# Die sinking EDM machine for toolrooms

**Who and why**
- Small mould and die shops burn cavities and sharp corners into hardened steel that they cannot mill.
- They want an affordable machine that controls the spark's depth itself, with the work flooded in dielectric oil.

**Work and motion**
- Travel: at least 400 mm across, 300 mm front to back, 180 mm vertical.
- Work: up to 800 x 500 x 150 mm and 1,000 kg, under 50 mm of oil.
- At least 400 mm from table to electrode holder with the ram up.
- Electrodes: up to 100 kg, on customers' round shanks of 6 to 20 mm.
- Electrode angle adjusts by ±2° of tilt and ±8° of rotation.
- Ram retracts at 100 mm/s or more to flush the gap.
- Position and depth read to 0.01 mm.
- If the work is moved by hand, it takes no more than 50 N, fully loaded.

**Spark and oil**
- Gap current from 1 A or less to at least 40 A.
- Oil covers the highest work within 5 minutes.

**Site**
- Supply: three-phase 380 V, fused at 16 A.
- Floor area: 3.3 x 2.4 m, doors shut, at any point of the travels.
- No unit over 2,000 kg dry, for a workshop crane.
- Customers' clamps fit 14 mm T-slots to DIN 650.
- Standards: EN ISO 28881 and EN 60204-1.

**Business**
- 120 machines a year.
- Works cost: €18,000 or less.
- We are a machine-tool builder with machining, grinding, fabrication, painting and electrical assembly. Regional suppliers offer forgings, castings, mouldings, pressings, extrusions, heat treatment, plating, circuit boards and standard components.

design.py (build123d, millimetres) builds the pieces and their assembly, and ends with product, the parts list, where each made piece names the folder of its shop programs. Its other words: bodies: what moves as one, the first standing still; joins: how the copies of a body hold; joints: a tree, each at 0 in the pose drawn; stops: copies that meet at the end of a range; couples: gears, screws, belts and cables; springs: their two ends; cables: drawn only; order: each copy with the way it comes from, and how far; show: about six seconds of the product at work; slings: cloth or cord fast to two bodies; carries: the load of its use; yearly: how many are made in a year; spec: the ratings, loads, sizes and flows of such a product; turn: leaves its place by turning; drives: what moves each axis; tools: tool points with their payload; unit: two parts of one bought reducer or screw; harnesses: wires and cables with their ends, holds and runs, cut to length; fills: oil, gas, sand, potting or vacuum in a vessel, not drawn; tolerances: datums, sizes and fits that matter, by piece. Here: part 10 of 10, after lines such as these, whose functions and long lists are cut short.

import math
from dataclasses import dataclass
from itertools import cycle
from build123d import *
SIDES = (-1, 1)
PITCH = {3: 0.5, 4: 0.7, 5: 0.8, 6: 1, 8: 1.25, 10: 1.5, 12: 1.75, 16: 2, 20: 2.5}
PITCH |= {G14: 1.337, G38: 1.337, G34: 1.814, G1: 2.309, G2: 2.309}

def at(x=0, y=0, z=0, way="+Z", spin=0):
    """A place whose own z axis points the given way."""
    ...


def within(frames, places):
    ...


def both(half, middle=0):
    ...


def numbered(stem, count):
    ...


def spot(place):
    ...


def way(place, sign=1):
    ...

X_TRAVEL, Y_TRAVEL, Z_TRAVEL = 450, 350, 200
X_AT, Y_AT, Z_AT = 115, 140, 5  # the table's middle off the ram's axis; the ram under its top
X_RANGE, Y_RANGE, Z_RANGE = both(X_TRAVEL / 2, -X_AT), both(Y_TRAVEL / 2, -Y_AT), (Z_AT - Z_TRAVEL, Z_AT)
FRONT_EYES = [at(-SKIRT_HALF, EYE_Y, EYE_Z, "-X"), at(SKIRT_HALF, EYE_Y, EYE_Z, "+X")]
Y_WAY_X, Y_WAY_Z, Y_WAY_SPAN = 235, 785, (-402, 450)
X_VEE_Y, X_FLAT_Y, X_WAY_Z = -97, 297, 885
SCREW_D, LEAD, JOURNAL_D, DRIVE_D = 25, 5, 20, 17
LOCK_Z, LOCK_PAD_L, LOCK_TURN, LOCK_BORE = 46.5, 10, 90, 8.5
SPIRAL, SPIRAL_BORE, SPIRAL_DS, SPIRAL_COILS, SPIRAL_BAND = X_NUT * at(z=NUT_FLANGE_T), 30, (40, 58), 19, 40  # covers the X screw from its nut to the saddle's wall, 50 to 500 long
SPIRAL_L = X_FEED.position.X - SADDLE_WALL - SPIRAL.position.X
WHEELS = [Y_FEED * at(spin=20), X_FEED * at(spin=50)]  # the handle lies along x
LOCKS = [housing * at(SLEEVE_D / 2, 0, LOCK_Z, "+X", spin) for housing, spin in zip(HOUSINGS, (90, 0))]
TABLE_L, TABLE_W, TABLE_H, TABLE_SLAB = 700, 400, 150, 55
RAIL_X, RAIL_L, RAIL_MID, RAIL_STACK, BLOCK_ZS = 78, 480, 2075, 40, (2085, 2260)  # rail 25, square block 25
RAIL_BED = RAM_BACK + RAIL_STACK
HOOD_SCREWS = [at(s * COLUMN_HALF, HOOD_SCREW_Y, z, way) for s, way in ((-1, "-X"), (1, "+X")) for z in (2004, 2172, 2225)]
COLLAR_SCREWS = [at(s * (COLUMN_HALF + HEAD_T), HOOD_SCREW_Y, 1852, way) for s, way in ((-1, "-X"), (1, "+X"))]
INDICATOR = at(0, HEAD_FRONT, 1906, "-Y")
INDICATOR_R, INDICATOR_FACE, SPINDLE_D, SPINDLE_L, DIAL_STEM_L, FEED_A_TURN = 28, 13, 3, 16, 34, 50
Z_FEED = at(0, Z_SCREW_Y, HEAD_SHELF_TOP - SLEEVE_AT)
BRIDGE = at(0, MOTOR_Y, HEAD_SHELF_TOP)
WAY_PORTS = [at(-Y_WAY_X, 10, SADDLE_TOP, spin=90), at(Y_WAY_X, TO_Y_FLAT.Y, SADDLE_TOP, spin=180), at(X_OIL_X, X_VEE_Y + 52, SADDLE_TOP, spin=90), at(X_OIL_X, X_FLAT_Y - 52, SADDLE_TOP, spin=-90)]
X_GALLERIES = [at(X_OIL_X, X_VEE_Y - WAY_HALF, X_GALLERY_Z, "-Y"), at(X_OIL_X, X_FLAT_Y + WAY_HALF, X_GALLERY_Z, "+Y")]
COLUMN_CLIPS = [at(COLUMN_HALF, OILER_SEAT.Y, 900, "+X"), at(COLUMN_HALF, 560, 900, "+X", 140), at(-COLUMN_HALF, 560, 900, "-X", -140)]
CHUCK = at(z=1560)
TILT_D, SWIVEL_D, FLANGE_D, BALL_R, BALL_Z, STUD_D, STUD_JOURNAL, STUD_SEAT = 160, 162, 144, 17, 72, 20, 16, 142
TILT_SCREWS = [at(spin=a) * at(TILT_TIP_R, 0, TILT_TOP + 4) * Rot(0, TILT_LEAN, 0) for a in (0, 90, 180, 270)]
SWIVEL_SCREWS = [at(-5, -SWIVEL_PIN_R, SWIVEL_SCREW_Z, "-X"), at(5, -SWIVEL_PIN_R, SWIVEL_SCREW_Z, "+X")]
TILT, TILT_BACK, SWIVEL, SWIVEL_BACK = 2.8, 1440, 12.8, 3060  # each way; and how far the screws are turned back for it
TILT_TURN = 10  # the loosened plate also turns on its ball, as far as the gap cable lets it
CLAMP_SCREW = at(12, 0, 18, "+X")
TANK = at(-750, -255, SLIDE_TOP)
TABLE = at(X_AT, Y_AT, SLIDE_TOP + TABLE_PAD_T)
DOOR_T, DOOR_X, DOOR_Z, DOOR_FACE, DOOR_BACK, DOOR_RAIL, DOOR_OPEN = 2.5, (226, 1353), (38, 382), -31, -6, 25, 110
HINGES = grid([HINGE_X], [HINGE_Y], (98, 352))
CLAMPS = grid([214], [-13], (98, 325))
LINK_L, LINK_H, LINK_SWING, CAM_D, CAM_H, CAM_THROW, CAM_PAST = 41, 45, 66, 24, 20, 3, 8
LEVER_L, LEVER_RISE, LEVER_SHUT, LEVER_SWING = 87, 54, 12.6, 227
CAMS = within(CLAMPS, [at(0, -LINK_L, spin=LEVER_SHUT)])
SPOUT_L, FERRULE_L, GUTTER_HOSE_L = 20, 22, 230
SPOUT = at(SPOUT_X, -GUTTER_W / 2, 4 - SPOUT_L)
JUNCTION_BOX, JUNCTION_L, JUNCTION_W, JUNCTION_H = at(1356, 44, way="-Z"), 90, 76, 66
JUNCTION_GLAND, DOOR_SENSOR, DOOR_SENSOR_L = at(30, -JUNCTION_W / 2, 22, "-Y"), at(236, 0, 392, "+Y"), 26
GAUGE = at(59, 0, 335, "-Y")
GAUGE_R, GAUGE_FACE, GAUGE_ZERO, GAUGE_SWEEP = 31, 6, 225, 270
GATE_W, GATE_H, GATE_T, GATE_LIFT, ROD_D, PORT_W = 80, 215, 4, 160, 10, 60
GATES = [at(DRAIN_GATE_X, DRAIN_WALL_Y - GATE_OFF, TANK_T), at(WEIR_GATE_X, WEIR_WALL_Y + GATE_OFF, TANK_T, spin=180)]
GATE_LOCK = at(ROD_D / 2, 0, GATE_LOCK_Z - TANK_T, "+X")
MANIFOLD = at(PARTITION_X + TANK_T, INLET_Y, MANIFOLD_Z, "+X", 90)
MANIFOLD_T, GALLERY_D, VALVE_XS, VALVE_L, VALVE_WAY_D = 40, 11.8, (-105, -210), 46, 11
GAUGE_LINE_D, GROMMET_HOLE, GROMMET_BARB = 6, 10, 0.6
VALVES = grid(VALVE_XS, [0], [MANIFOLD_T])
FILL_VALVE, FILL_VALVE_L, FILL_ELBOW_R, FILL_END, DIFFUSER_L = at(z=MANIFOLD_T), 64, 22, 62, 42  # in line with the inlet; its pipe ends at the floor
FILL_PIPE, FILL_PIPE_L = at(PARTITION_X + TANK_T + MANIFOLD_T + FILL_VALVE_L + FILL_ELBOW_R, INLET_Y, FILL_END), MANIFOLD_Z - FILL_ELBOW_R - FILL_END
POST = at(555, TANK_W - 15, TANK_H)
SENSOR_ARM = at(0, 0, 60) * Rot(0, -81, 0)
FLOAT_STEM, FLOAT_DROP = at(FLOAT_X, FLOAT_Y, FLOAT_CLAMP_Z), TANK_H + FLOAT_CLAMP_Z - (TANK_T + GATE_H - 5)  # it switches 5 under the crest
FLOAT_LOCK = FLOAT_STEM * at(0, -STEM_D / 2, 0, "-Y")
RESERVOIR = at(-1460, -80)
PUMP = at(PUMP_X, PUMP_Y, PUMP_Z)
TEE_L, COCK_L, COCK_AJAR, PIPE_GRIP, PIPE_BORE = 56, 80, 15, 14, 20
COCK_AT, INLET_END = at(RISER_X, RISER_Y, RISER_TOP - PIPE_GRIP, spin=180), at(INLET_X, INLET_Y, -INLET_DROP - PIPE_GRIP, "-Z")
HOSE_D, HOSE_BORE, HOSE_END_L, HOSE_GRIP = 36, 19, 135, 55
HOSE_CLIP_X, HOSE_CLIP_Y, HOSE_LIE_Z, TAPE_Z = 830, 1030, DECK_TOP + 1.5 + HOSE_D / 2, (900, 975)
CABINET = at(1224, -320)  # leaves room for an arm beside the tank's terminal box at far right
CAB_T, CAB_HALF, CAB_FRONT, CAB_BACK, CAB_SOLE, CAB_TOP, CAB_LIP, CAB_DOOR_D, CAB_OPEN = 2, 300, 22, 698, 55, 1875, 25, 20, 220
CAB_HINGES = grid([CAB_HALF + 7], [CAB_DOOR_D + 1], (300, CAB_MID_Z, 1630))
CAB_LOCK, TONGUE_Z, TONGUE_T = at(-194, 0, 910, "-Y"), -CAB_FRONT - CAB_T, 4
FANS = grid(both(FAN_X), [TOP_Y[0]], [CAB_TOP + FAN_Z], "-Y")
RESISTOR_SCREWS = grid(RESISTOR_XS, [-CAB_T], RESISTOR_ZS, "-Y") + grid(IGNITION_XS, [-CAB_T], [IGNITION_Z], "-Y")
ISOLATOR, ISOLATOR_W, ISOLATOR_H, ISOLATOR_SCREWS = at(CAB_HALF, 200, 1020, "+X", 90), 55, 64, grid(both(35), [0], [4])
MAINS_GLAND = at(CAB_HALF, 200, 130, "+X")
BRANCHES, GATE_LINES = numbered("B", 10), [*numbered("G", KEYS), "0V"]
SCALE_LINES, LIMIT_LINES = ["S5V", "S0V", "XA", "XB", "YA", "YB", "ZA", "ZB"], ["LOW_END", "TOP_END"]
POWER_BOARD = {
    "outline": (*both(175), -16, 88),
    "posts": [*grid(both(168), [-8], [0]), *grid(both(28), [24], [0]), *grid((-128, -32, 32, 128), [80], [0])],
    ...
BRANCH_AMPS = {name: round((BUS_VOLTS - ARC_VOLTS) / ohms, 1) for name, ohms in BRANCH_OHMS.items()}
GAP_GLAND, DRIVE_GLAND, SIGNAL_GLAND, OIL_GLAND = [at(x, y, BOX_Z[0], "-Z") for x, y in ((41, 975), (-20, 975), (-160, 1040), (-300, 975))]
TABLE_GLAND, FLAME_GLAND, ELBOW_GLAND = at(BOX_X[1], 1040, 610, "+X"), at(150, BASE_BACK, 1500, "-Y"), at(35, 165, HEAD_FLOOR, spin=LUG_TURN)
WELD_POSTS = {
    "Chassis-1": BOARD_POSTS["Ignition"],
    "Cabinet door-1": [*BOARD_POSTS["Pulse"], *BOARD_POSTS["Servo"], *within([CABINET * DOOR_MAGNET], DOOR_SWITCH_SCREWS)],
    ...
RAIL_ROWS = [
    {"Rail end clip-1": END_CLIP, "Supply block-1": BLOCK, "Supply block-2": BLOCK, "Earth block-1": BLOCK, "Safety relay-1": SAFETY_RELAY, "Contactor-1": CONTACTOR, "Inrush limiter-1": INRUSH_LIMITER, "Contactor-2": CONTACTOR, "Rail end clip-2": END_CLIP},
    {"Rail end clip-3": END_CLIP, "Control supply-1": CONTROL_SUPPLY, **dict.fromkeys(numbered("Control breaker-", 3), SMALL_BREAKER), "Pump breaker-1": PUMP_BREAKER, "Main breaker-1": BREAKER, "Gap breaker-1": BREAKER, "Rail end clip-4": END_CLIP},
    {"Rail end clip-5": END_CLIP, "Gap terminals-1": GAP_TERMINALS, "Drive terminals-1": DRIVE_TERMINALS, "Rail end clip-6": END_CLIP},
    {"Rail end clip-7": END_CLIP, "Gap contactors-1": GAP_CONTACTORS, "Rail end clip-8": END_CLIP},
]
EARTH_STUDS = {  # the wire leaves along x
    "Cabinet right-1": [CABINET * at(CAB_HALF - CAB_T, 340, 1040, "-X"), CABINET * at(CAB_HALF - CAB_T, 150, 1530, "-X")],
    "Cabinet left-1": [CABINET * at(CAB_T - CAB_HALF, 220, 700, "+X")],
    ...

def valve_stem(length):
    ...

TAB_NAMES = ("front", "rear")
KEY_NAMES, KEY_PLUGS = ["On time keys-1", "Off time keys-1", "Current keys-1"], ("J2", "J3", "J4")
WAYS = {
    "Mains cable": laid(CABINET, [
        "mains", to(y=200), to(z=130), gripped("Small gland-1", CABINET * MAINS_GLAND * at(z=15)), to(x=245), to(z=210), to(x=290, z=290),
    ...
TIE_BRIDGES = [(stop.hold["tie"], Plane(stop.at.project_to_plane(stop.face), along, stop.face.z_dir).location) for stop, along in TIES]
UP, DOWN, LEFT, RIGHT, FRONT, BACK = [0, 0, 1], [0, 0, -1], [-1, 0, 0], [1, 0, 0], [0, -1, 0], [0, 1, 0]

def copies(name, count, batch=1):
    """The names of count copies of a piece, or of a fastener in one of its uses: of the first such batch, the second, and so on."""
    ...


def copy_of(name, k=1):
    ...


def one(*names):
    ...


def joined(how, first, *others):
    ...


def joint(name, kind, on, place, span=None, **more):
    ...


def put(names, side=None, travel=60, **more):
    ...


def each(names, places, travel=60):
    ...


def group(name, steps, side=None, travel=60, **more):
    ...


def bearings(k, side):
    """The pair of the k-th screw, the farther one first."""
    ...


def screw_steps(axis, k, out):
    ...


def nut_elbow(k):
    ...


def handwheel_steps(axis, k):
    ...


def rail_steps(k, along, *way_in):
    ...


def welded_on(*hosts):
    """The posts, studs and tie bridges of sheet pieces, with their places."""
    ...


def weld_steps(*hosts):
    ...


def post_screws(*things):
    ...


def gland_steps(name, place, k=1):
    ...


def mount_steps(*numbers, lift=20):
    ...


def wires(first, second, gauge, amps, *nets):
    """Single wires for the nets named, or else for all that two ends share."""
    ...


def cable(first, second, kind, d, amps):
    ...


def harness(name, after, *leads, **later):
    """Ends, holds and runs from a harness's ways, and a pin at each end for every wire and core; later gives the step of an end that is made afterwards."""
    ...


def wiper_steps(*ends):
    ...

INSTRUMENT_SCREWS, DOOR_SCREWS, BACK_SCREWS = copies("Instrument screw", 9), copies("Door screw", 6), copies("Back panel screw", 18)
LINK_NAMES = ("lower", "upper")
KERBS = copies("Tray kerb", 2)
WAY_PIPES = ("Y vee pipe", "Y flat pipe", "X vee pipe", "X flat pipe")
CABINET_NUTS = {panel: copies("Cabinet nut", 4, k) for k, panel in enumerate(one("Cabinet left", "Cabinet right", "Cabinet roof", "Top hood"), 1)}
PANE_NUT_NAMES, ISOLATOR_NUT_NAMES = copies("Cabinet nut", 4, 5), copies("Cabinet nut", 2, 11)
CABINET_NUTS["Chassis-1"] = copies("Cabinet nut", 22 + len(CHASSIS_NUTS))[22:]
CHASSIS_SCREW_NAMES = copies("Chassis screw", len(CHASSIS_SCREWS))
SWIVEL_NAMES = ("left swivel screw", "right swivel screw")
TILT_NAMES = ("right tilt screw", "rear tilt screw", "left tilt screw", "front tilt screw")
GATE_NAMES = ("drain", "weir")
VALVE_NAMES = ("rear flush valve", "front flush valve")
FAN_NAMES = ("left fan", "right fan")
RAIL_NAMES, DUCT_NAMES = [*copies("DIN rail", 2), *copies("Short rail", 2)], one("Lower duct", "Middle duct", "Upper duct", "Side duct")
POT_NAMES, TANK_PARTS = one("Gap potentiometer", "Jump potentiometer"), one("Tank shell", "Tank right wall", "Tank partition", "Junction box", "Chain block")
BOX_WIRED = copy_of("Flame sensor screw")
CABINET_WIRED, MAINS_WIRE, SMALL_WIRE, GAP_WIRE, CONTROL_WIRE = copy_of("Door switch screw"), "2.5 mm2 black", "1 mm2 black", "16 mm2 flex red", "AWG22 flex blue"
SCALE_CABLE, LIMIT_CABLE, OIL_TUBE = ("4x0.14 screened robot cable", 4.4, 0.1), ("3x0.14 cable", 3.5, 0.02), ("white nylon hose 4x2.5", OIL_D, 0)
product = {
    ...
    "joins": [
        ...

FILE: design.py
        *joined("weld", "Drain wall-1", *copies("Gate guide", 2)), *joined("weld", "Weir wall-1", *copies("Gate guide", 2, 2)), *joined("weld", "Compartment lid-1", *copies("Rod bush", 2)),
        *joined("weld", "Door skin-1", "Door liner-1", "Door rail-1", *copies("Door stiffener", 2), *copies("Hinge strap", 2), *copies("Door strike", 2)), ["Door seal-1", "Door liner-1", "glue"],
        *[[f"{a}-{k}", f"{b}-{k}", how] for k in (1, 2) for a, b, how in (("Gate rod", "Gate", "weld"), ("Hinge pin", "Hinge lug", "press"), ("Clamp pin", "Clamp lug", "press"), ("Cam pin", "Clamp cam", "press"), ("Cam pin", "Clamp lever", "press"))],
        *[[knob, pot, "press"] for knob, pot in zip(copies("Control knob", 2), POT_NAMES)],
        ["Gutter spout-1", "Gutter-1", "weld"], ["Inlet pipe-1", "Tank partition-1", "weld"], ["Float clamp-1", "Sensor arm-1", "clamp"], ["Dial tyre-1", "Depth dial hand-1", "press"], *joined("magnet", "Table-1", *copies("Nozzle stand", 2)), ["Gauge line grommet-1", "Tank partition-1", "snap"],
        *joined("clamp", "Drain hose-1", "Drain hose tail-1", "Drain hose clip-1"),
        *joined("weld", "Reservoir shell-1", "Screen ledge-1", *copies("Reservoir end", 2), *copies("Baffle", 2), *copies("Reservoir skid", 3)),
        *[["Return screen-1", baffle, "rests"] for baffle in copies("Baffle", 2)],
        *joined("weld", "Deck-1", *one("Filter shell", "Feed pipe", "Riser pipe"), *copies("Pump bearer", 2)),
        *joined("weld", "Filter floor-1", *one("Filter shell", "Filter post", "Filter seat", "Riser pipe")), ["Feed pipe-1", "Filter shell-1", "weld"], ["Filter gasket-1", "Filter lid-1", "glue"],
        *joined("crimp", "Pump hose-1", *copies("Hose end", 2)), ["Hose end-3", "Supply hose-1", "crimp"], ["Supply hose clip-1", "Supply hose-1", "clamp"],
        ["Hose tape-1", "Pump hose-1", "glue"], ["Hose tape-1", "Supply hose-1", "glue"],
        *[[part, side, "weld"] for side in one("Cabinet left", "Cabinet right") for part in [*one("Cabinet floor", "Cabinet roof", "Chassis"), *copies("Lacing bar", 2)]],
        *joined("weld", "Cabinet floor-1", *copies("Floor bar", 4)), *joined("weld", "Cabinet right-1", *copies("Cabinet hinge pin", 3)),
        *joined("weld", "Cabinet door-1", "Control panel-1", *copies("Cabinet hinge eye", 3)),
        *joined("weld", "Top hood-1", "Fan plate-1", "Hood back-1"), ["Port pane-1", "Port box-1", "glue"],
        *[join for panel, nuts in CABINET_NUTS.items() for join in joined("press", panel, *nuts)],
        ["Socket well-1", "Cabinet left-1", "weld"], *joined("press", "Socket well-1", *copies("Socket nut", 12)),
        *joined("press", "Cabinet left-1", *PANE_NUT_NAMES), *joined("press", "Cabinet right-1", *ISOLATOR_NUT_NAMES), *joined("press", "Resistor rack-1", *copies("Thermostat nut", 2)),
        *[join for k, rail in enumerate(RAIL_NAMES, 1) for join in joined("clamp", rail, *copies("Rail end clip", 2, k))],
        *[join for rail, (_, *devices, _) in zip(RAIL_NAMES, RAIL_ROWS) for join in joined("snap", rail, *devices)],
        *[[lid, duct, "snap"] for lid, duct in zip(copies("Duct lid", 4), DUCT_NAMES)],
        *joined("snap", "Cabinet roof-1", *copies("Roof grommet", 5)), *joined("snap", "Rear box-1", "Column grommet-1", *copies("Entry grommet", 2)),
        *joined("solder", "Power board-1", *copies("Power MOSFET", 10)), *joined("glue", "Heat sink-1", *copies("MOSFET pad", 10)),
        *[join for host in dict.fromkeys([*WELD_POSTS, *EARTH_STUDS, *dict(TIE_BRIDGES)]) for join in joined("weld", host, *welded_on(host))],
        ["Y chain shelf-1", "Drip tray-1", "weld"], ["Chain block-1", "Tank shell-1", "weld"],
    ],
    # Each pair is aligned and screwed tight; then one reamer finishes the dowel holes through both pieces.
    "tolerances": {"together": [["Column", "Base"], ["Head housing", "Column"], ["Bearing housing", "Saddle"]]},
    "joints": [
        joint("y axis", "slide", "frame", at(-Y_WAY_X, 0, Y_WAY_Z, "+Y"), Y_RANGE, moves="saddle", after={"y lock": LOCK_TURN}),
        joint("x axis", "slide", "saddle", at(0, X_VEE_Y, X_WAY_Z, "+X"), X_RANGE, moves="table", after={"x lock": LOCK_TURN}),
        joint("z axis", "slide", "frame", at(0, RAIL_BED, RAIL_MID), Z_RANGE, moves="ram"),
        *[joint(f"{axis} wheel", "hinge", "saddle", wheel, holds_by=[f"Lock pad-{k}", f"Bearing sleeve-{k}"]) for k, (axis, wheel) in enumerate(zip("yx", WHEELS), 1)],
        *[joint(f"{axis} lock", "screw", "saddle", lock, (0, LOCK_TURN), pitch=PITCH[10]) for axis, lock in zip("yx", LOCKS)],
        joint("z screw", "hinge", "frame", Z_FEED),
        joint("z motor", "hinge", "frame", BRIDGE),
        joint("dial hand", "hinge", "frame", INDICATOR),
        joint("gauge hand", "hinge", "table", TANK * GAUGE, (-GAUGE_SWEEP, 0), holds_by="load"),
        *[joint(name, "screw", "ram", CHUCK * screw, (0, SWIVEL_BACK), pitch=PITCH[8]) for name, screw in zip(SWIVEL_NAMES, SWIVEL_SCREWS)],
        joint("chuck swivel", "hinge", "ram", CHUCK, both(SWIVEL), after=dict.fromkeys(SWIVEL_NAMES, SWIVEL_BACK), holds_by=one("Swivel screw", "Swivel pin")),
        *[joint(name, "screw", "chuck swivel", CHUCK * screw, (0, TILT_BACK), pitch=PITCH[8]) for name, screw in zip(TILT_NAMES, TILT_SCREWS)],
        joint("chuck tilt", "ball", "chuck swivel", CHUCK * at(z=BALL_Z), range={"tilt": list(both(TILT)), "lean": list(both(TILT)), "turn": list(both(TILT_TURN))}, after=dict.fromkeys(TILT_NAMES, TILT_BACK), holds_by=one("Tilt screw", "Tilt plate")),
        joint("electrode clamp", "screw", "chuck tilt", CHUCK * CLAMP_SCREW, (-5760, 0), pitch=PITCH[8]),
        *[joint(f"{name} link", "hinge", "table", TANK * clamp, (-LINK_SWING, 0), after={f"{name} cam": -100}) for name, clamp in zip(LINK_NAMES, CLAMPS)],
        *[joint(f"{name} cam", "hinge", f"{name} link", TANK * cam, (-LEVER_SWING, 0), holds_by=[f"Clamp cam-{k}", f"Door strike-{k}"]) for k, (name, cam) in enumerate(zip(LINK_NAMES, CAMS), 1)],
        joint("tank door", "hinge", "table", TANK * HINGES[0], (0, DOOR_OPEN), after={"lower cam": -100, "upper cam": -100, "lower link": -LINK_SWING, "upper link": -LINK_SWING}),
        *[joint(f"{name} gate", "slide", "table", TANK * gate, (0, GATE_LIFT), after={f"{name} lock": 180}, holds_by=[f"Thumb screw-{k}", f"Gate rod-{k}"]) for k, (name, gate) in enumerate(zip(GATE_NAMES, GATES), 1)],
        *[joint(f"{name} lock", "screw", "table", TANK * gate * GATE_LOCK, (0, 360), pitch=PITCH[5]) for name, gate in zip(GATE_NAMES, GATES)],
        *[joint(name, "hinge", "table", TANK * MANIFOLD * valve * valve_stem(VALVE_L), (0, 90)) for name, valve in zip(VALVE_NAMES, VALVES)],
        joint("fill valve", "hinge", "table", TANK * MANIFOLD * FILL_VALVE * valve_stem(FILL_VALVE_L), (0, 90)),
        joint("float", "slide", "table", TANK * POST * FLOAT_STEM, (0, GATE_LIFT), after={"float lock": 180}, holds_by=["Thumb screw-4", "Float switch-1"]),
        joint("float lock", "screw", "table", TANK * POST * FLOAT_LOCK, (0, 360), pitch=PITCH[5]),
        joint("supply cock", "hinge", "frame", RESERVOIR * COCK_AT * valve_stem(COCK_L), (COCK_AJAR - 90, COCK_AJAR), holds_by=one("Supply cock plug", "Supply cock body")),
        joint("pump", "hinge", "frame", RESERVOIR * PUMP * at(way="+X")),
        *[joint(name, "hinge", "frame", CABINET * fan) for name, fan in zip(FAN_NAMES, FANS)],
        joint("cabinet door", "hinge", "frame", CABINET * CAB_HINGES[0], (0, CAB_OPEN), after={"cabinet lock": -90}, lifts_off=True),
        joint("cabinet lock", "hinge", "cabinet door", CABINET * CAB_LOCK, (-90, 0), holds_by=one("Door lock barrel", "Door lock body")),
        joint("isolator", "hinge", "frame", CABINET * ISOLATOR, (0, 90), holds_by=one("Isolator handle", "Isolator body")),
    ],
    "stops": [
        *[{"joint": "y axis", "at": end, "between": ["Saddle-1", stop]} for end, stop in zip(Y_RANGE[::-1], copies("Travel stop", 2))],
        *[{"joint": "x axis", "at": end, "between": ["Slide-1", stop]} for end, stop in zip(X_RANGE, copies("Travel stop", 2, 2))],
        *[{"joint": "z axis", "at": end, "between": ["Ram-1", f"Ram buffer-{k}"]} for end, k in zip(Z_RANGE, (1, 3))],
        *[{"joint": f"{name} gate", "at": end, "between": [f"Gate-{k}", stop]} for k, name in enumerate(GATE_NAMES, 1) for end, stop in ((0, "Tank shell-1"), (GATE_LIFT, f"Rod bush-{k}"))],
        *[{"joint": "float", "at": end, "between": one("Float switch", "Float clamp")} for end in (0, GATE_LIFT)],
        {"joint": "tank door", "at": DOOR_OPEN, "between": ["Hinge strap-1", "Hinge lug-1"]},
    ],
    "couples": [
        {"follows": "y wheel", "drive": "y axis", "ratio": -360 / LEAD, "between": one("Y screw", "Y nut"), "unit": True},
        {"follows": "x wheel", "drive": "x axis", "ratio": -360 / LEAD, "between": one("X screw", "X nut"), "unit": True},
        {"follows": "z screw", "drive": "z axis", "ratio": -360 / LEAD, "between": one("Z screw", "Z nut"), "unit": True},
        {"follows": "z motor", "drive": "z screw", "between": one("Motor pulley", "Screw pulley"), "belt": "Z belt-1"},
        {"follows": "dial hand", "drive": "z axis", "ratio": 360 / FEED_A_TURN, "between": one("Dial tyre", "Ram"), "friction": True},
    ],
    "springs": [{"copy": "Spiral cover-1", "from": ["table", spot(SPIRAL)], "to": ["saddle", spot(SPIRAL * at(z=SPIRAL_L))]}],
    "slings": [["Ram bellows-1", "frame", "ram"]],
    "drives": [
        # 1.27 N m (3.8 peak) at 3000 rpm, belt 2 : 1, lead 5, 90% efficient
        {"joint": "z axis", "by": one("Z motor case", "Z motor shaft"), "rated": 2870, "peak": 8590, "speed": 125, "brake": True},
        {"joint": "pump", "by": one("Pump case", "Pump rotor"), "rated": 2.5, "peak": 5.5, "speed": 16800, "brake": False},
        *[{"joint": name, "by": [f"Fan frame-{k}", f"Fan rotor-{k}"], "rated": 0.02, "peak": 0.03, "speed": 15600, "brake": False} for k, name in enumerate(FAN_NAMES, 1)],
    ],
    "tools": [{"on": "Table-1", "at": spot(TABLE * at(z=TABLE_H)), "payload_kg": 1200}, {"on": "Electrode holder-1", "at": spot(CHUCK), "payload_kg": 120}],
    "carries": [{"on": ["Table-1"], "newtons": 11800}, {"on": ["Electrode holder-1"], "newtons": 1180}],
    "fills": [{"in": "Reservoir shell-1", "of": "mineral oil", "litres": 400}],
    # Supplies: mains 3 x 380 V 12 A, by the mains cable to the isolator. Main breaker, contactor 1 and inrush limiter feed the transformer; its 66 V
    # winding gives the gap 90 V DC 48 A through gap breaker, rectifier, capacitors with their bleeder, the power board's ten MOSFET and resistor
    # branches and the blocking diode; its 200 V winding gives the ignition board 280 V DC 1 A (control breaker 3); its 230 V winding gives servo drive
    # and fans 3.5 A (control breaker 2). The control supply (control breaker 1) gives 24 V DC 5 A for coils, brake, safety relay, boards and readout,
    # and through the servo board's fuse of 0.75 A for the sensors on the machine.
    # Loads: Z motor and brake from the servo drive, and the pump (380 V 1.8 A) from pump breaker and contactor 2, by the drive cable and then head
    # loom and oil loom; both fans by the power loom; electrode and table from the gap contactors, by the gap cable and then head loom and table loom.
    # The polarity switch picks one of these two contactors; while the spark is off both are open, and the electrode has only the 12 V that feel a touch.
    # Inputs, by their looms, the junction board and the signal cable: three scales to the readout; encoder and the ram's two limit switches to the
    # drive; tank door sensor, float switch, oil thermostat and resistor thermostat in series to the servo board's spark relays; pressure switch to its
    # buzzer; flame sensor to the safety relay. Emergency stop and cabinet door switch reach that relay by the control loom; it drops contactors 1 and 2
    # and the gap contactors, and stops the drive. Its second contact lies in the spark relays' holding chain: after any trip they stay out until
    # power on and then spark on are pressed. Earth: cabinet, its door, rear box, column, and the tank, on whose steel pads the table stands.
    "cables": [
        {"d": HOSE_D, "finish": "black rubber", "through": [  # the supply hose's free length, which follows the table
            ["frame", spot(RESERVOIR * at(HOSE_CLIP_X, HOSE_CLIP_Y - 25, HOSE_LIE_Z)), FRONT],
            ["table", spot(TANK * INLET_END * at(z=HOSE_END_L)), UP],
        ]},
        {"d": 30, "finish": "#3a322a plastic", "through": [  # the gutter's soft hose hangs open over the drip tray
            ["table", spot(TANK * SPOUT * at(z=-FERRULE_L)), DOWN],
            ["table", spot(TANK * SPOUT * at(8, 0, -GUTTER_HOSE_L)), DOWN],
        ]},
    ],
    "harnesses": [
        harness("Mains cable", CABINET_WIRED, cable("mains", "isolator in", "4x2.5 cable", 9.6, 12)),
        harness(
            "Power loom", CABINET_WIRED,
            wires("isolator out", "main breaker in", MAINS_WIRE, 12), wires("main breaker in", "pump breaker in", MAINS_WIRE, 2.3), wires("pump breaker in", "supply breaker in", MAINS_WIRE, 0.5),
            wires("main breaker out", "main contactor in", MAINS_WIRE, 9.2), wires("main contactor out", "limiter in", MAINS_WIRE, 9.2), wires("limiter out", "primary", MAINS_WIRE, 9.2),
            wires("pump breaker out", "pump contactor in", SMALL_WIRE, 1.8), wires("pump contactor out", "drive socket", SMALL_WIRE, 1.8), wires("supply breaker out", "supply in", SMALL_WIRE, 0.5),
            wires("gap winding", "gap breaker in", "10 mm2 silicone black", 41), *[wires("gap breaker out", f"rectifier {net}", "10 mm2 silicone black", 41) for net in numbered("AC", 3)],
            wires("small windings", "ignition breaker in", SMALL_WIRE, 1.5), wires("ignition breaker out", "bridge in", SMALL_WIRE, 1.5),
            wires("small windings", "fan breaker in", SMALL_WIRE, 3.5), wires("fan breaker out", "drive in", SMALL_WIRE, 3.3), wires("drive out", "drive socket", SMALL_WIRE, 2.8),
            wires("fan breaker out", "fan 1", "0.5 mm2 black", 0.15), wires("earth block", "fan 1", "0.5 mm2 black", 0), wires("drive in", "fan 2", "0.5 mm2 black", 0.15),
            *[wires("earth block", name, MAINS_WIRE, 0) for name in ("isolator out", "cabinet earth", "small windings")], *[wires("earth block", name, SMALL_WIRE, 0) for name in ("supply in", "drive in", "drive socket")],
        ),
        *[harness(f"{name} lead", CABINET_WIRED, wires(WAYS[f"{name} lead"][0][0].end, WAYS[f"{name} lead"][0][-1].end, gauge, amps)) for name, gauge, amps in (
            ("Plus", GAP_WIRE, 50), ("Board", GAP_WIRE, 50), ("Minus", "16 mm2 flex black", 50), ("Return", "16 mm2 flex black", 50), ("Ignition supply", SMALL_WIRE, 1.5), ("Ignition gate", CONTROL_WIRE, 0.02), ("Earth link", SMALL_WIRE, 0),
        )],
        harness("Bleeder leads", CABINET_WIRED, *[wires("bleeder", f"{bar} bar bleed", "0.75 mm2 silicone white", 0.2) for bar in ("plus", "minus")]),
        harness(
            "Output loom", copy_of("Socket screw"),
            wires("gap contactors out", "gap socket", "16 mm2 flex black", 50), wires("touch contact", "gap socket", SMALL_WIRE, 0.01), wires("socket earth", "gap socket", "10 mm2 flex black", 0),
        ),
        harness(
            "Gap loom", copy_of("Socket screw"),
            wires("power J2", "gap contactors in", GAP_WIRE, 50), wires("gap contactors in", "diode RETURN", "16 mm2 flex black", 50), wires("diode BAR", "resistor bar", "16 mm2 silicone black", 50),
            wires("ignition J2", "gap contactors in", SMALL_WIRE, 1),
        ),
        *[harness(f"{name} resistor loom", copy_of("Roof screw", 5), *[wires(f"power {ref}", net, "1.5 mm2 silicone white", amps) for net, amps in zip(BRANCHES, BRANCH_AMPS.values()) if net in POWER_BOARD["plugs"][ref][2]]) for name, ref in (("Upper", "J4"), ("Lower", "J5"))],
        harness("Ignition resistor leads", copy_of("Roof screw", 5), *[wires("ignition J3", f"{name} tab {k}", "0.75 mm2 silicone white", 0.5) for k in (1, 2) for name in TAB_NAMES]),
        harness("Thermostat leads", copy_of("Roof screw", 5), wires("thermostat", "thermostat plug", "AWG22 silicone white", 0.05)),
        harness(
            "Control loom", CABINET_WIRED,
            *[wires("supply out", block, "1 mm2 blue", 3) for block in ("plus block", "zero block")],
            *[wires("plus block", name, CONTROL_WIRE, 1) for name in ("relay outputs", "main coil", "drive signals")], wires("plus block", "servo J1", CONTROL_WIRE, 1.3),
            *[wires("zero block", name, CONTROL_WIRE, 1) for name in ("relay outputs", "main coil", "pump coil", "gap coils", "drive signals", "signal socket", "servo J1")],
            *[wires("thermostat socket", name, CONTROL_WIRE, 0.05) for name in ("signal socket", "relay outputs")],
            wires("relay outputs", "servo J1", CONTROL_WIRE, 0.05, "READY"), wires("pump switch", "servo J1", CONTROL_WIRE, 0.3, "COIL"),
            *[wires(first, second, CONTROL_WIRE, 0.5, *nets) for first, second, *nets in (
                ("signal socket", "relay outputs", "NO_FLAME"), ("signal socket", "drive signals", *LIMIT_LINES), ("signal socket", "servo J1", "CLOGGED", "F24V"), ("servo J1", "gap coils", "TOUCH"),
                ("relay inputs", "emergency stop"), ("relay inputs", "power on"), ("main coil", "power on"), ("relay outputs", "main coil", "COIL"), ("relay outputs", "drive signals", "COIL"),
                ("main coil", "pump switch"), ("pump switch", "pump coil"), ("servo J4", "pulse J1"), ("servo J5", "spark off"), ("servo J5", "spark on"), ("servo J6", "readout supply"), ("servo J6", "voltmeter"),
                ("servo J7", "gap knob"), ("servo J7", "jump knob", "WORK_TIME", "JUMP_TIME", "JUMP_ON"), ("servo J7", "jog switch"), ("jog switch", "jump knob"), ("servo J5", "polarity switch"), ("polarity switch", "gap coils"),
            )],
            wires("frame earth", "door earth", "2.5 mm2 flex black", 0), cable("door switch", "relay inputs", "2x0.25 cable", 4.2, 0.05), cable("shunt sense", "ammeter", "2x0.5 cable", 5, 0.01),
            cable("pulse J5", "power J6", "13x0.14 screened cable", 6.4, 0.12), cable("ignition J5", "servo J2", "4x0.14 screened cable", 4.4, 0.01), cable("servo J3", "drive signals", "2x0.25 screened cable", 4.7, 0.01),
            cable("readout scales", "signal socket", "10x0.14 screened hybrid cable", 6.8, 0.3), cable("drive encoder", "signal socket", "4x0.14 screened hybrid cable", 5.4, 0.2),
        ),
        *[harness(f"{copy[:-7]} ribbon", post_screws("Pulse")[0], cable(f"keys {ref}", f"pulse {ref}", "ribbon 13-way", 1, 0.12)) for copy, ref in zip(KEY_NAMES, KEY_PLUGS)],
        harness("Gap cable", "@cabinet", cable("gap plug", "gap terminals", "3x16 cable", 17.7, 50)),
        harness("Drive cable", "@cabinet", cable("drive plug", "drive terminals", "10x1 screened cable", 10.8, 2.8)),
        harness("Signal cable", "@cabinet", cable("signal plug", "junction J1", "20x0.25 screened hybrid cable", 10.2, 0.3)),
        harness("Flame sensor lead", BOX_WIRED, cable("junction J8", "flame sensor", "3x0.25 cable", 4.3, 0.15)),
        harness("Box earth lead", BOX_WIRED, wires("earth terminal", "box earth", "10 mm2 flex black", 0)),
        harness("Column earth lead", BOX_WIRED, wires("column terminal", "column earth", "10 mm2 flex black", 0)),
        harness(
            "Head loom", BOX_WIRED,
            wires("electrode terminal", "electrode", "16 mm2 silicone black", 50), cable("motor terminals", "motor", "6x0.75 screened cable", 8.1, 2.8), cable("junction J5", "encoder", "4x0.14 screened cable", 4.4, 0.2),
            cable("junction J4", "z reader", *SCALE_CABLE), cable("junction J6", "low end", *LIMIT_CABLE), cable("junction J7", "top end", *LIMIT_CABLE),
            electrode="Gap cable screw-1",
        ),
        harness(
            "Table loom", "Clamp pin-1",
            wires("table terminals", "table", "10 mm2 flex black", 25, "WORK", "WORK"), wires("table terminals", "tank earth", "10 mm2 flex black", 0), cable("junction J2", "x reader", *SCALE_CABLE), cable("junction J3", "y reader", *SCALE_CABLE),
            cable("junction J9", "tank terminals", "3x0.25 robot cable", 4.3, 0.05), cable("door sensor", "tank terminals", *LIMIT_CABLE), cable("float switch", "tank terminals", "2x0.25 cable", 4.2, 0.03),
        ),
        harness("Oil loom", "@oil unit", cable("pump terminals", "pump", "4x1 cable", 7, 1.8), cable("junction J10", "pressure switch", "2x0.25 cable", 4.2, 0.03)),
        harness("Oiler tube", copy_of("Way cover screw", 5), cable("oiler", "junction in", *OIL_TUBE)),
        harness("Distributor tube", copy_of("Oil clip screw", 6), cable("junction out", "distributor in", *OIL_TUBE)),
        harness("X nut tube", "X reader arm-1", cable("distributor out", "x nut", *OIL_TUBE)),
        harness("Gauge tube", "Manifold screw-1", cable("manifold", "gauge", "white nylon hose 6x4", GAUGE_LINE_D, 0)),
    ],
    "order": [
        put(copies("Levelling pad", 6)),
        *group("base", [put("Base-1"), put(copies("Levelling nut", 6), UP), put(copies("Levelling bolt", 6), UP, 130)], UP),
        *group("skirt", [
            put("Drip tray-1"), *[put(kerb, UP) for kerb in KERBS], put(["Lifting beam-1", "Sump nipple-2"], DOWN), put("Sump cap-2", DOWN), put("Skirt left-1", LEFT), put("Skirt right-1", RIGHT), put("Skirt front-1", FRONT), put("Skirt back-1", BACK),
            *each(copies("Eye bolt", 2), FRONT_EYES, 30), put("Name plate-1", FRONT),
            put("Y chain shelf-1", UP), *weld_steps("Y chain shelf-1"),
        ], UP, 750),
        put([*copies("Tray sealing ring", 6), *copies("Beam sealing ring", 2)], UP),
        put([*copies("Tray screw", 6), *copies("Beam screw", 2), *copies("Eye bolt", 2, 2)], UP), put("Tray sealant-1", in_place="poured"),
        put(copies("Travel stop", 2), UP, 100), put(copies("Stop screw", 4), UP),
        *group("y screw", screw_steps("Y", 1, FRONT), UP, 150), put(copies("Bracket screw", 4), UP), nut_elbow(1),
        put(one("Y scale", "Y reader"), RIGHT), put(copies("Scale screw", 2), RIGHT),
        put("Column-1", UP, 150), put(copies("Column dowel", 2), UP), put(copies("Column screw", 6), UP, 80), *mount_steps(1, 2, 3, lift=95),
        put("Y nut pipe-1", path=[[0, 10, 0], [0, 0, 150]]),
        *[step for name in ("Oil pipe clip", "Oil clip screw") for step in (put(copies(name, 2), path=[[0, 0, 150], [0, -900, 0]]), *each(copies(name, 5)[2:], COLUMN_CLIPS, 30))],
        *group("oiler", [put("Oiler-1"), put(["Metering elbow-1", "Oil elbow-9"], FRONT, 20)], UP, 30), put(copies("Oiler screw", 2), RIGHT),
        *group("saddle", [put("Saddle-1"), put([*copies("Y vee liner", 2), "Y flat liner-1"], DOWN, 90), put(copies("Travel stop", 2, 2), UP), put(copies("Stop screw", 4, 2), UP)], UP, 150),
        put("Keep strip-1", FRONT, 850), put(copies("Keep strip screw", 4), RIGHT), *handwheel_steps("y", 1),
        put("Y reader arm-1", RIGHT), put([*copies("Long arm screw", 2), *copies("Reader screw", 2)], RIGHT), put(one("Y chain", "Chain end"), RIGHT), put(copies("Chain screw", 2), path=[[0, 0, 35], [60, 0, 0]]),
        put("Oil junction-1", LEFT), put(copies("Oil block screw", 2), LEFT), *each(copies("Gallery plug", 2), X_GALLERIES, 20), *wiper_steps(1, 2),
        *group("way oil pipes", [
            put("Oil distributor-1"), *[put(pipe, RIGHT if "Y flat" in pipe else LEFT, 12) for pipe in one(*WAY_PIPES)], *each(copies("Oil elbow", 4), within(WAY_PORTS, [at(way="-X")]), 12),
        ], UP, 30),
        put([*copies("Oil block screw", 2, 2), *copies("Oil pipe clip", 7)[5:]], UP), put(copies("Oil clip screw", 7)[5:], UP),
        *group("left way cover", [put("Front way cover left-1"), put("Way cover nose-1", FRONT)], UP, 150),
        *group("right way cover", [put("Front way cover right-1"), put("Way cover nose-2", FRONT)], UP, 150),

        *group("rear way cover", [put("Rear way cover right-1"), *weld_steps("Rear way cover right-1")], UP, 150),
        put("Rear way cover left-1", UP, 150), put(copies("Way cover screw", 4), FRONT, 20), put(copies("Way cover screw", 4, 2), BACK, 20),
        *group("x chain", [put("X chain shelf-1"), *weld_steps("X chain shelf-1"), put(["X chain-1", "Chain end-2"], UP), put(copies("Chain screw", 2, 2), path=[[0, 0, 35], [0, 60, 0]])], path=[[0, 10, 5], [0, 0, 300]]),
        put(copies("Shelf screw", 3), path=[[0, 80, 0], [0, 0, 200]]), put(copies("Chain end screw", 2), path=[[0, 0, -30], [0, 100, 0]]),
        *group("x screw", [*screw_steps("X", 2, RIGHT), nut_elbow(2), put("Spiral cover-1", RIGHT, 350), put("Oil pipe clip-8", BACK), put(copy_of("Oil clip screw", 8), BACK)], UP, 150),
        *handwheel_steps("x", 2),
        put("X reader arm-1", UP), put(copies("Arm screw", 2), UP),
        *group("slide", [put("Slide-1"), put([*copies("X vee liner", 2), "X flat liner-1"], DOWN), put(one("X scale", "X reader"), BACK), put(copies("Scale screw", 2, 2), BACK)], UP, 150),
        put(copies("Hanger screw", 4), UP), put(copies("Reader screw", 2, 2), BACK, 30), *wiper_steps(3, 4),
        *group("head", [
            put("Head housing-1"), put(copies("Ram buffer", 2, 2), DOWN, 20), put(copies("Limit switch", 2), FRONT), put(copies("Limit switch screw", 4), path=[[40, 0, 0], [0, -100, 0]]),
            *[put([f"Z rail-{k}", *copies("Z block", 2, k)], FRONT, 200) for k in (1, 2)],
            put([f"Rail screw-{8 * rail + k}" for rail in (0, 1) for k in (1, 2, 3, 6)], FRONT, 200),
            put([f"Rail screw-{8 * rail + k}" for rail in (0, 1) for k in (4, 5, 7, 8)], FRONT, 200, aside={name: [0, 0, drop] for name, drop in zip(copies("Z block", 4), (-200, -285) * 2)}),
        ], FRONT, 100),
        put(copies("Head screw", 6), FRONT, 350), put(copies("Head dowel", 2), FRONT, 350),
        *group("ram", [
            *screw_steps("Z", 3, DOWN), nut_elbow(3), put("Z nut pipe-1", DOWN, 20), put("Oil elbow-8", DOWN, 12), put("Ram-1", FRONT), put(copies("Bracket screw", 4, 2), BACK), put(copies("Grease nipple", 5), FRONT, 20),
            put("Limit dog-1", LEFT), put(copies("Dog screw", 2), LEFT),
        ], path=[[0, 0, -600], [0, -500, 0]]),
        put(copies("Block screw", 16), FRONT, 150),
        *group("z scale", [put(one("Z scale", "Z reader")), put("Z reader arm-1", LEFT), put(copies("Reader screw", 2, 3), LEFT)], FRONT, 150),
        put(copies("Scale screw", 2, 3), path=[[-28, 0, 0], [0, -150, 0]]), put(copies("Arm screw", 2, 2), FRONT),
        *bearings(3, UP), put("Bearing cap-3", UP, 90), put(copies("Bearing cap screw", 4, 3), UP), put("Bearing sleeve-3", UP, 90), put("Tab washer-3", UP), put("Lock nut-3", UP),
        put("Key-3", RIGHT, 20), put("Screw pulley-1", UP), put("Pulley set screw-1", BACK, 30),
        put("Motor bridge-1", UP, 90), put(copies("Bridge screw", 4), UP),
        *group("z motor", [put(one("Z motor case", "Z motor shaft")), put("Motor pulley-1", DOWN), put("Pulley set screw-2", LEFT, 30)], UP),
        put(copies("Motor screw", 4), UP, 150), put("Z belt-1", in_place="wound"), *mount_steps(4, 5, 6, 7, 8, 9),
        *group("head floor", [put("Head floor-1"), put(copies("Ram buffer", 2), UP, 20), put("Elbow gland-1", DOWN, 20), put("Sensor gland nut-3", UP, 20)], DOWN, 120), put(copies("Head floor screw", 4), DOWN),
        *group("rear box", [
            put("Rear box-1"), put(copies("Rear box nut", 6), FRONT, 10), *weld_steps("Rear box-1"), put("Rear box floor-1", DOWN), put("Rear box end-1", UP), put("Rear box cowl-1", UP),
            put("Column grommet-1", BACK, 20), put(copies("Entry grommet", 2), LEFT, 20), *gland_steps("Large", GAP_GLAND), *gland_steps("Table", TABLE_GLAND), *gland_steps("Sensor", FLAME_GLAND),
            *[step for k in (2, 3, 4) for step in gland_steps("Small", OIL_GLAND, k)],
        ], BACK, 100),
        put(copies("Rear box screw", 6), BACK), *rail_steps(3, LEFT), put(["Junction board-1", "Earth nut-5", "Bonding post-1"], BACK), put([*post_screws("Junction", "rail"), copy_of("Bonding screw")], BACK),
        put("Flame sensor-1", RIGHT), put(copies("Flame sensor screw", 2), RIGHT),
        put("Head back-1", BACK, 20), put(copies("Head cover screw", 4, 3), BACK, 20),
        *group("head cover", [put("Head cover-1"), put("Head cap-1", UP), put(one("Depth dial", "Depth dial hand"), FRONT), put([*INSTRUMENT_SCREWS[:2], "Dial tyre-1"], BACK, 20)], FRONT, 330),
        put("Head collar-1", DOWN, 150), *each(copies("Head cover screw", 8), HOOD_SCREWS + COLLAR_SCREWS, 20),
        put("Ram bellows-1", DOWN, 100), put("Platen-1", DOWN), put(copies("Platen screw", 4), DOWN),
        *group("chuck", [put("Ball stud-1"), *[put(part, UP, 100) for part in [*one("Tilt plate", "Swivel ring", "Swivel pin", "Chuck flange"), *copies("Disc spring", 2), *one("Stud washer", "Stud nut")]]], DOWN),
        put(copies("Chuck screw", 4), path=[[0, 0, -150], [0, -700, 0]]),
        *each(copies("Tilt screw", 4), TILT_SCREWS, 35), *each(copies("Swivel screw", 2), SWIVEL_SCREWS),
        *group("electrode holder", [put("Electrode holder-1"), put("Electrode plate-1", UP), put(copies("Holder screw", 4), UP), put("Insulating plate-1", UP), put(copies("Insulator screw", 4), UP), put("Insulating disc-1", UP), put("Electrode clamp screw-1", RIGHT)], DOWN),
        put(copies("Insulator screw", 4, 2), path=[[0, 0, -120], [0, -700, 0]]), put("Gap cable screw-1", DOWN, 20),
        *group("work tank", [
            put("Tank shell-1"), put(one("Drain nipple", "Sump nipple"), DOWN), put("Inlet pipe-1", UP, 500), put("Tank partition-1", RIGHT, 1200),
            *group("door frame", [put("Tank sill-1"), put("Hinge post-1", UP), put("Hinge post cap-1", UP)], UP, 450), put("Tank right wall-1", RIGHT), put(copies("Table pad", 8), UP),
            *group("weir wall", [put("Weir wall-1"), put(copies("Gate guide", 2, 2), BACK)], UP, 450),
            *group("drain wall", [put("Drain wall-1"), put(copies("Gate guide", 2), FRONT)], UP, 450),
            put("Gauge wall-1", UP, 450), put("Tank left wall-1", LEFT), put([*copies("Hinge lug", 2), *copies("Clamp lug", 2), "Gutter-1"], FRONT), put(one("Gutter spout", "Junction box"), DOWN),
            put("Sensor post-1", UP), put("Chain block-1", DOWN), *weld_steps(*TANK_PARTS), put("Earth nut-6", RIGHT, 20), put("Tank door sensor-1", BACK, 20), *gland_steps("Sensor", JUNCTION_BOX * JUNCTION_GLAND, 2),
            put(["Tank terminals-1", *copies("Junction box standoff", 2)], DOWN, 70), put(post_screws("terminals"), DOWN, 70),
            *[step for k, side in ((1, FRONT), (2, BACK)) for step in group(f"gate {k}", [put(f"Gate-{k}"), put(f"Gate rod-{k}", side)], UP, 450)],
            *group("gauge", [put(one("Pressure gauge", "Gauge hand")), put("Gauge elbow-1", BACK)], FRONT, 90), put(INSTRUMENT_SCREWS[2:5], FRONT), put("Gauge line grommet-1", RIGHT, 15),
            *group("manifold", [
                put("Manifold-1"), put("Manifold O-ring-1", LEFT), put("Gauge line fitting-1", FRONT),
                *[put([f"Flush valve body-{k}", f"Flush valve plug-{k}"], RIGHT) for k in (1, 2)], put(one("Fill valve body", "Fill valve plug"), RIGHT),
            ], RIGHT),
            put(copies("Manifold screw", 4), path=[[160, 0, 0], [0, -100, 0], [0, 0, 200]]), put("Fill elbow-1", RIGHT), *group("fill pipe", [put("Fill pipe-1"), put("Fill diffuser-1", DOWN)], path=[[0, 0, -PIPE_GRIP - 1], [100, 0, 0], [0, 0, 450]]),
            *group("compartment lid", [put("Compartment lid-1"), put(copies("Rod bush", 2), UP)], UP, 90),
            put(copies("Compartment screw", 4), UP), *each(copies("Thumb screw", 2), within(GATES, [GATE_LOCK]), 20), put(copies("Gate knob", 2), UP),
        ], path=[[0, 0, 100], [0, -900, 0]]),
        put(copies("Chain end screw", 2, 2), path=[[0, 0, -30], [100, 0, 0]]),
        put([*copies("Table dowel", 2), *copies("Table O-ring", 8)], UP), put("Table-1", path=[[0, 0, 100], [0, -700, 0]]), put(copies("Table sealing ring", 6), UP), put(copies("Table screw", 6), UP, 180),
        put("Gap cable screw-2", RIGHT, 30), put(copies("Nozzle stand", 2), UP), put(one("Rear flush hose", "Front flush hose"), in_place="threaded"),
        *group("float switch", [put("Sensor arm-1"), put(one("Float clamp", "Float switch"), way(SENSOR_ARM, -1), 150), put("Thumb screw-4", FRONT, 20)], way(SENSOR_ARM), 35), put("Thumb screw-3", BACK, 20),
        *group("tank door", [
            put("Door skin-1"), put(copies("Door stiffener", 2), BACK), put("Door liner-1", BACK), put("Door rail-1", UP),
            put([*copies("Hinge strap", 2), *copies("Door strike", 2)], FRONT), put("Door seal-1", BACK),
        ], FRONT, 100, turn={"at": spot(TANK * HINGES[0]), "axis": UP, "angle": 90}),
        put(copies("Hinge pin", 2), UP, 40),
        *[step for k in (1, 2) for step in group(f"door clamp {k}", [put(f"Clamp link-{k}"), put(f"Clamp cam-{k}", RIGHT), put(f"Clamp lever-{k}", UP), put(f"Cam pin-{k}", way(CAMS[0] * at(way="+X")), 30)], LEFT, 90)],
        put(copies("Clamp pin", 2), UP, 50),
        put("Junction box lid-1", DOWN, 20), put(post_screws("lid"), DOWN, 20),
        *group("oil unit", [
            put("Reservoir shell-1"), put("Sump nipple-3", RIGHT), put("Sump cap-3", RIGHT), put(copies("Reservoir skid", 3), DOWN), put("Baffle-2", FRONT, 500), put("Baffle-1", FRONT, 250), put("Screen ledge-1", FRONT, 600),
            put("Reservoir end-1", FRONT), put("Reservoir end-2", BACK), *weld_steps("Reservoir end-2"), put("Return screen-1", UP, 100), put("Level glass-1", RIGHT), put(copies("Level glass nut", 2), LEFT),
            *group("deck", [
                put("Filter floor-1"), put("Filter seat-1", UP), put("Filter post-1", UP), put("Filter shell-1", UP, 450), put("Riser pipe-1", DOWN), put("Feed pipe-1", LEFT),
                put("Deck-1", UP, 250), put(copies("Pump bearer", 2), UP), *weld_steps("Deck-1"),
                *group("pump", [put(one("Pump case", "Pump rotor")), put("Suction elbow-1", RIGHT), put("Suction pipe-1", DOWN)], UP, 480), put(copies("Pump screw", 4), UP, 25), put("Foot valve-1", DOWN),
            ], UP, 480),
            put(copies("Deck screw", 6), UP), put("Filter element-1", UP, 450),
            *group("filter lid", [put("Filter lid-1"), put("Filter gasket-1", DOWN)], UP, 120), put("Filter sealing ring-1", UP), put("Filter nut-1", UP),
            put("Feed tee-1", UP), put("Pressure switch-1", RIGHT, 30), put(one("Supply cock body", "Supply cock plug"), UP),
            put(copies("Hose end", 3), UP), put("Pump hose-1", UP, 80), put("Supply hose-1", UP, 80), put("Supply hose clip-1", FRONT, 50), put(copy_of("Deck screw", 7), UP), put("Hose tape-1", in_place="wound"),
        ], LEFT, 300),
        put("Drain elbow-1", DOWN, 30), put("Drain street elbow-1", LEFT, 30), put("Drain hose tail-1", DOWN, 30),
        *group("drain hose", [put("Drain hose-1"), put("Drain hose clip-1", UP, 30)], DOWN, 40),
        put(one("Gutter hose end", "Sump cap"), DOWN, 30),
        put("Inlet socket-1", DOWN, 30), put("Hose end-4", DOWN, 30),
        *group("cabinet", [
            put("Cabinet floor-1"), put(copies("Floor bar", 4), UP), *group("left wall", [put("Cabinet left-1"), put("Socket well-1", RIGHT)], LEFT), put("Cabinet right-1", RIGHT),
            *group("chassis", [put("Chassis-1"), *weld_steps("Chassis-1")], UP, 1300), put(copies("Lacing bar", 2), UP, 400), put("Cabinet roof-1", UP),
            *[put(CABINET_NUTS[f"{panel}-1"], side, 10) for panel, side in (("Cabinet left", FRONT), ("Cabinet right", FRONT), ("Cabinet roof", DOWN), ("Chassis", BACK))],
            put([*PANE_NUT_NAMES, *copies("Socket nut", 12)], RIGHT, 10), put(ISOLATOR_NUT_NAMES, LEFT, 10), *weld_steps(*one("Cabinet left", "Cabinet right", "Cabinet roof")),
            put(copies("Cabinet hinge pin", 3), RIGHT), *[put([f"Castor fork-{k}", f"Castor wheel-{k}"], DOWN, 30) for k in (1, 2, 3, 4)],
            put("Transformer-1", path=[[0, 0, 30], [0, -500, 0]]), *[put(copies("Transformer screw", 4)[k::2], path=[[0, 0, 45], [0, 400 * s, 0]]) for k, s in enumerate(SIDES)],
            *rail_steps(1, RIGHT), *rail_steps(2, RIGHT),
            put(DUCT_NAMES[:3], path=[[0, -200, 0], [30, 0, 0], [0, -250, 0]]), put([*one("Servo drive", "Heat sink", "Side duct", "Bleeder resistor"), *copies("Capacitor", 4)], FRONT, 450),
            put(CHASSIS_SCREW_NAMES, FRONT, 450), put(copies("Capacitor nut", 4), BACK),
            *[put(names, path=[[0, -50, 0], [0, 0, lift], [0, -400, 0]]) for lift, names in (  # between the lacing bars
                (25, "Ignition bridge-1"), (25, copy_of("Ignition bridge screw")), (50, "Ignition board-1"), (50, post_screws("Ignition")),
            )],
            put([*one("Rectifier", "Blocking diode", "Plus bar", "Minus bar"), *copies("MOSFET pad", 10), *copies("Board standoff", 8)], FRONT), put(["Shunt-1", *copies("Power MOSFET", 10)], FRONT),
            put([*copies("Rectifier screw", 4), *copies("MOSFET screw", 10), *copies("Busbar screw", 9), *copies("Lug screw", 6)], FRONT), put("Power board-1", FRONT), put(post_screws("Power"), FRONT),
            *rail_steps(4, BACK, [100, 0, 0], [0, -400, 0]), put(post_screws("output"), RIGHT), put(copies("Roof grommet", 5), UP, 20),
            *group("resistor bank", [
                put("Resistor rack-1"), put(copies("Thermostat nut", 2), BACK, 10), put("Bank thermostat-1", FRONT), put(copies("Thermostat screw", 2), FRONT), put([*BRANCH_AMPS, *copies("Ignition resistor", 2)], BACK), put(copies("Resistor screw", len(RESISTOR_SCREWS)), FRONT),
                put("Resistor bar-1", LEFT, 400), put([*copies("Resistor bar screw", 10), "Lug screw-7"], BACK), put("Resistor rack-2", BACK), put(copies("Resistor screw", len(RESISTOR_SCREWS), 2), BACK),
            ], UP),
            put(copies("Roof screw", 4, 2), UP),
            *[put([f"Cable socket-{k}", f"Cable plug-{k}"], LEFT) for k in (1, 2, 3)], put([*copies("Socket screw", 12), *copies("Port box standoff", 4)], LEFT),
            *group("top hood", [
                put("Top hood-1"), put(CABINET_NUTS["Top hood-1"], UP, 10), put("Fan plate-1", FRONT), put("Hood back-1", BACK), *[put([f"Fan frame-{k}", f"Fan rotor-{k}"], DOWN, 230) for k in (1, 2)],
                put(copies("Fan guard", 2), FRONT), put(copies("Fan screw", 8), FRONT),
            ], UP, 250),
            *[put(copies("Roof screw", 4)[k::2], path=[[0, 0, -45], [0, 300 * s, 0]]) for k, s in enumerate(SIDES)],
            put(one("Isolator body", "Isolator handle"), RIGHT, 80), put(copies("Isolator screw", 2), RIGHT), *gland_steps("Small", MAINS_GLAND),
            put(copies("Earth nut", 2), LEFT, 20), put("Earth nut-3", RIGHT, 20), put("Door switch-1", UP, 30), put(copies("Door switch screw", 2), FRONT),
            put(copies("Duct lid", 4), FRONT),
            *group("cabinet door", [
                put("Cabinet door-1"), put("Control panel-1", BACK), put(copies("Cabinet hinge eye", 3), RIGHT), *weld_steps("Cabinet door-1", "Control panel-1"),
                put([*one("Voltmeter", "Ammeter", "Readout", "Emergency stop", "Stop button"), *copies("Start button", 2), "Name plate-2"], FRONT, 90),
                put([*INSTRUMENT_SCREWS[5:], *DOOR_SCREWS[2:], *copies("Button nut", 4), *copies("Toggle switch", 3), *POT_NAMES, *KEY_NAMES], BACK),
                put([*copies("Toggle nut", 3), *copies("Potentiometer nut", 2), *copies("Key bank screw", 6)], FRONT), put(copies("Control knob", 2), FRONT),
                put(one("Door lock body", "Door lock barrel"), FRONT), put(DOOR_SCREWS[:2], BACK),
                put([*one("Pulse board", "Servo board", "Door magnet"), "Earth nut-4"], BACK), put(post_screws("Pulse", "Servo", "magnet"), BACK),
            ], path=[[0, 0, 35], [0, -200, 0]]),
            *[put(part, path=[[0, 30, 0], [100, 0, -360], [0, 730, 0]]) for part in one("Lock tongue", "Tongue screw")],
            put("Cabinet back-1", BACK), put(BACK_SCREWS[10:], BACK),
        ], FRONT, 300),
        *group("port box", [put("Port box-1"), put("Port pane-1", RIGHT, 90)], LEFT, 90), put(copies("Port box screw", 4), LEFT),
        put(one("Rear box back", "Column hatch"), BACK), put(BACK_SCREWS[:10], BACK),
    ],
    "show": [
        {"move": {"lower cam": -100, "upper cam": -100, "x lock": LOCK_TURN, "y lock": LOCK_TURN, "weir lock": 180, "float lock": 180}, "seconds": 0.4},
        {"move": {"lower link": -LINK_SWING, "upper link": -LINK_SWING}, "seconds": 0.3},
        {"move": {"tank door": 100}, "seconds": 0.8},
        {"move": {"x axis": -240, "y axis": -190}, "seconds": 1.2},
        {"move": {"x axis": -X_AT, "y axis": -Y_AT, "z axis": -120}, "seconds": 0.8},
        {"move": {"tank door": 0, "weir gate": 120, "float": 120}, "seconds": 0.7},
        {"move": {"lower link": 0, "upper link": 0, "weir lock": 0, "float lock": 0}, "seconds": 0.3},
        {"move": {"lower cam": 0, "upper cam": 0, "supply cock": COCK_AJAR - 90}, "seconds": 0.3},
        {"move": {"z axis": -185, "pump": 1440, "gauge hand": -GAUGE_SWEEP / 2, "left fan": 1440, "right fan": 1440}, "seconds": 0.8},
        {"move": {"z axis": -160, "pump": 1980, "left fan": 1980, "right fan": 1980}, "seconds": 0.3},
        {"move": {"z axis": -192, "pump": 2700, "left fan": 2700, "right fan": 2700}, "seconds": 0.4},
    ],
    "spec": {
        "volts": 380,
        "watts": 6000,
        "grams": 2570000,  # an estimate, with 320 kg of oil: machine 1750, cabinet 350, oil unit 150
        "size": [3020, 1825, 2600],
        "work": [
            {"drive": "z motor", "by": "motor", "out": "z axis", "travel": Z_TRAVEL, "newtons": 1800, "rated": 1270},
            {"drive": "x wheel", "by": "hand", "out": "x axis", "travel": X_TRAVEL, "newtons": 1200},
            {"drive": "y wheel", "by": "hand", "out": "y axis", "travel": Y_TRAVEL, "newtons": 1400},
        ],
        "loads": [{"on": "Table-1", "newtons": 11800, "way": DOWN}, {"on": "Electrode holder-1", "newtons": 1180, "way": DOWN}, {"in": "Filter shell-1", "bar": 2.5}],
        "flows": [
            {
                "of": "oil", "bar": 2, "in": spot(RESERVOIR * COCK_AT * at(z=-40)), "out": spot(TANK * FILL_PIPE * at(z=5)), "bore": 15,
                "open": {"supply cock": COCK_AJAR - 90, "fill valve": 0}, "shut": {"supply cock": COCK_AJAR, "fill valve": 0},
            },
        ],
        "mates": [["Table-1", "T-slot 14"], ["Control panel-1", "22 hole"]],
    },
}
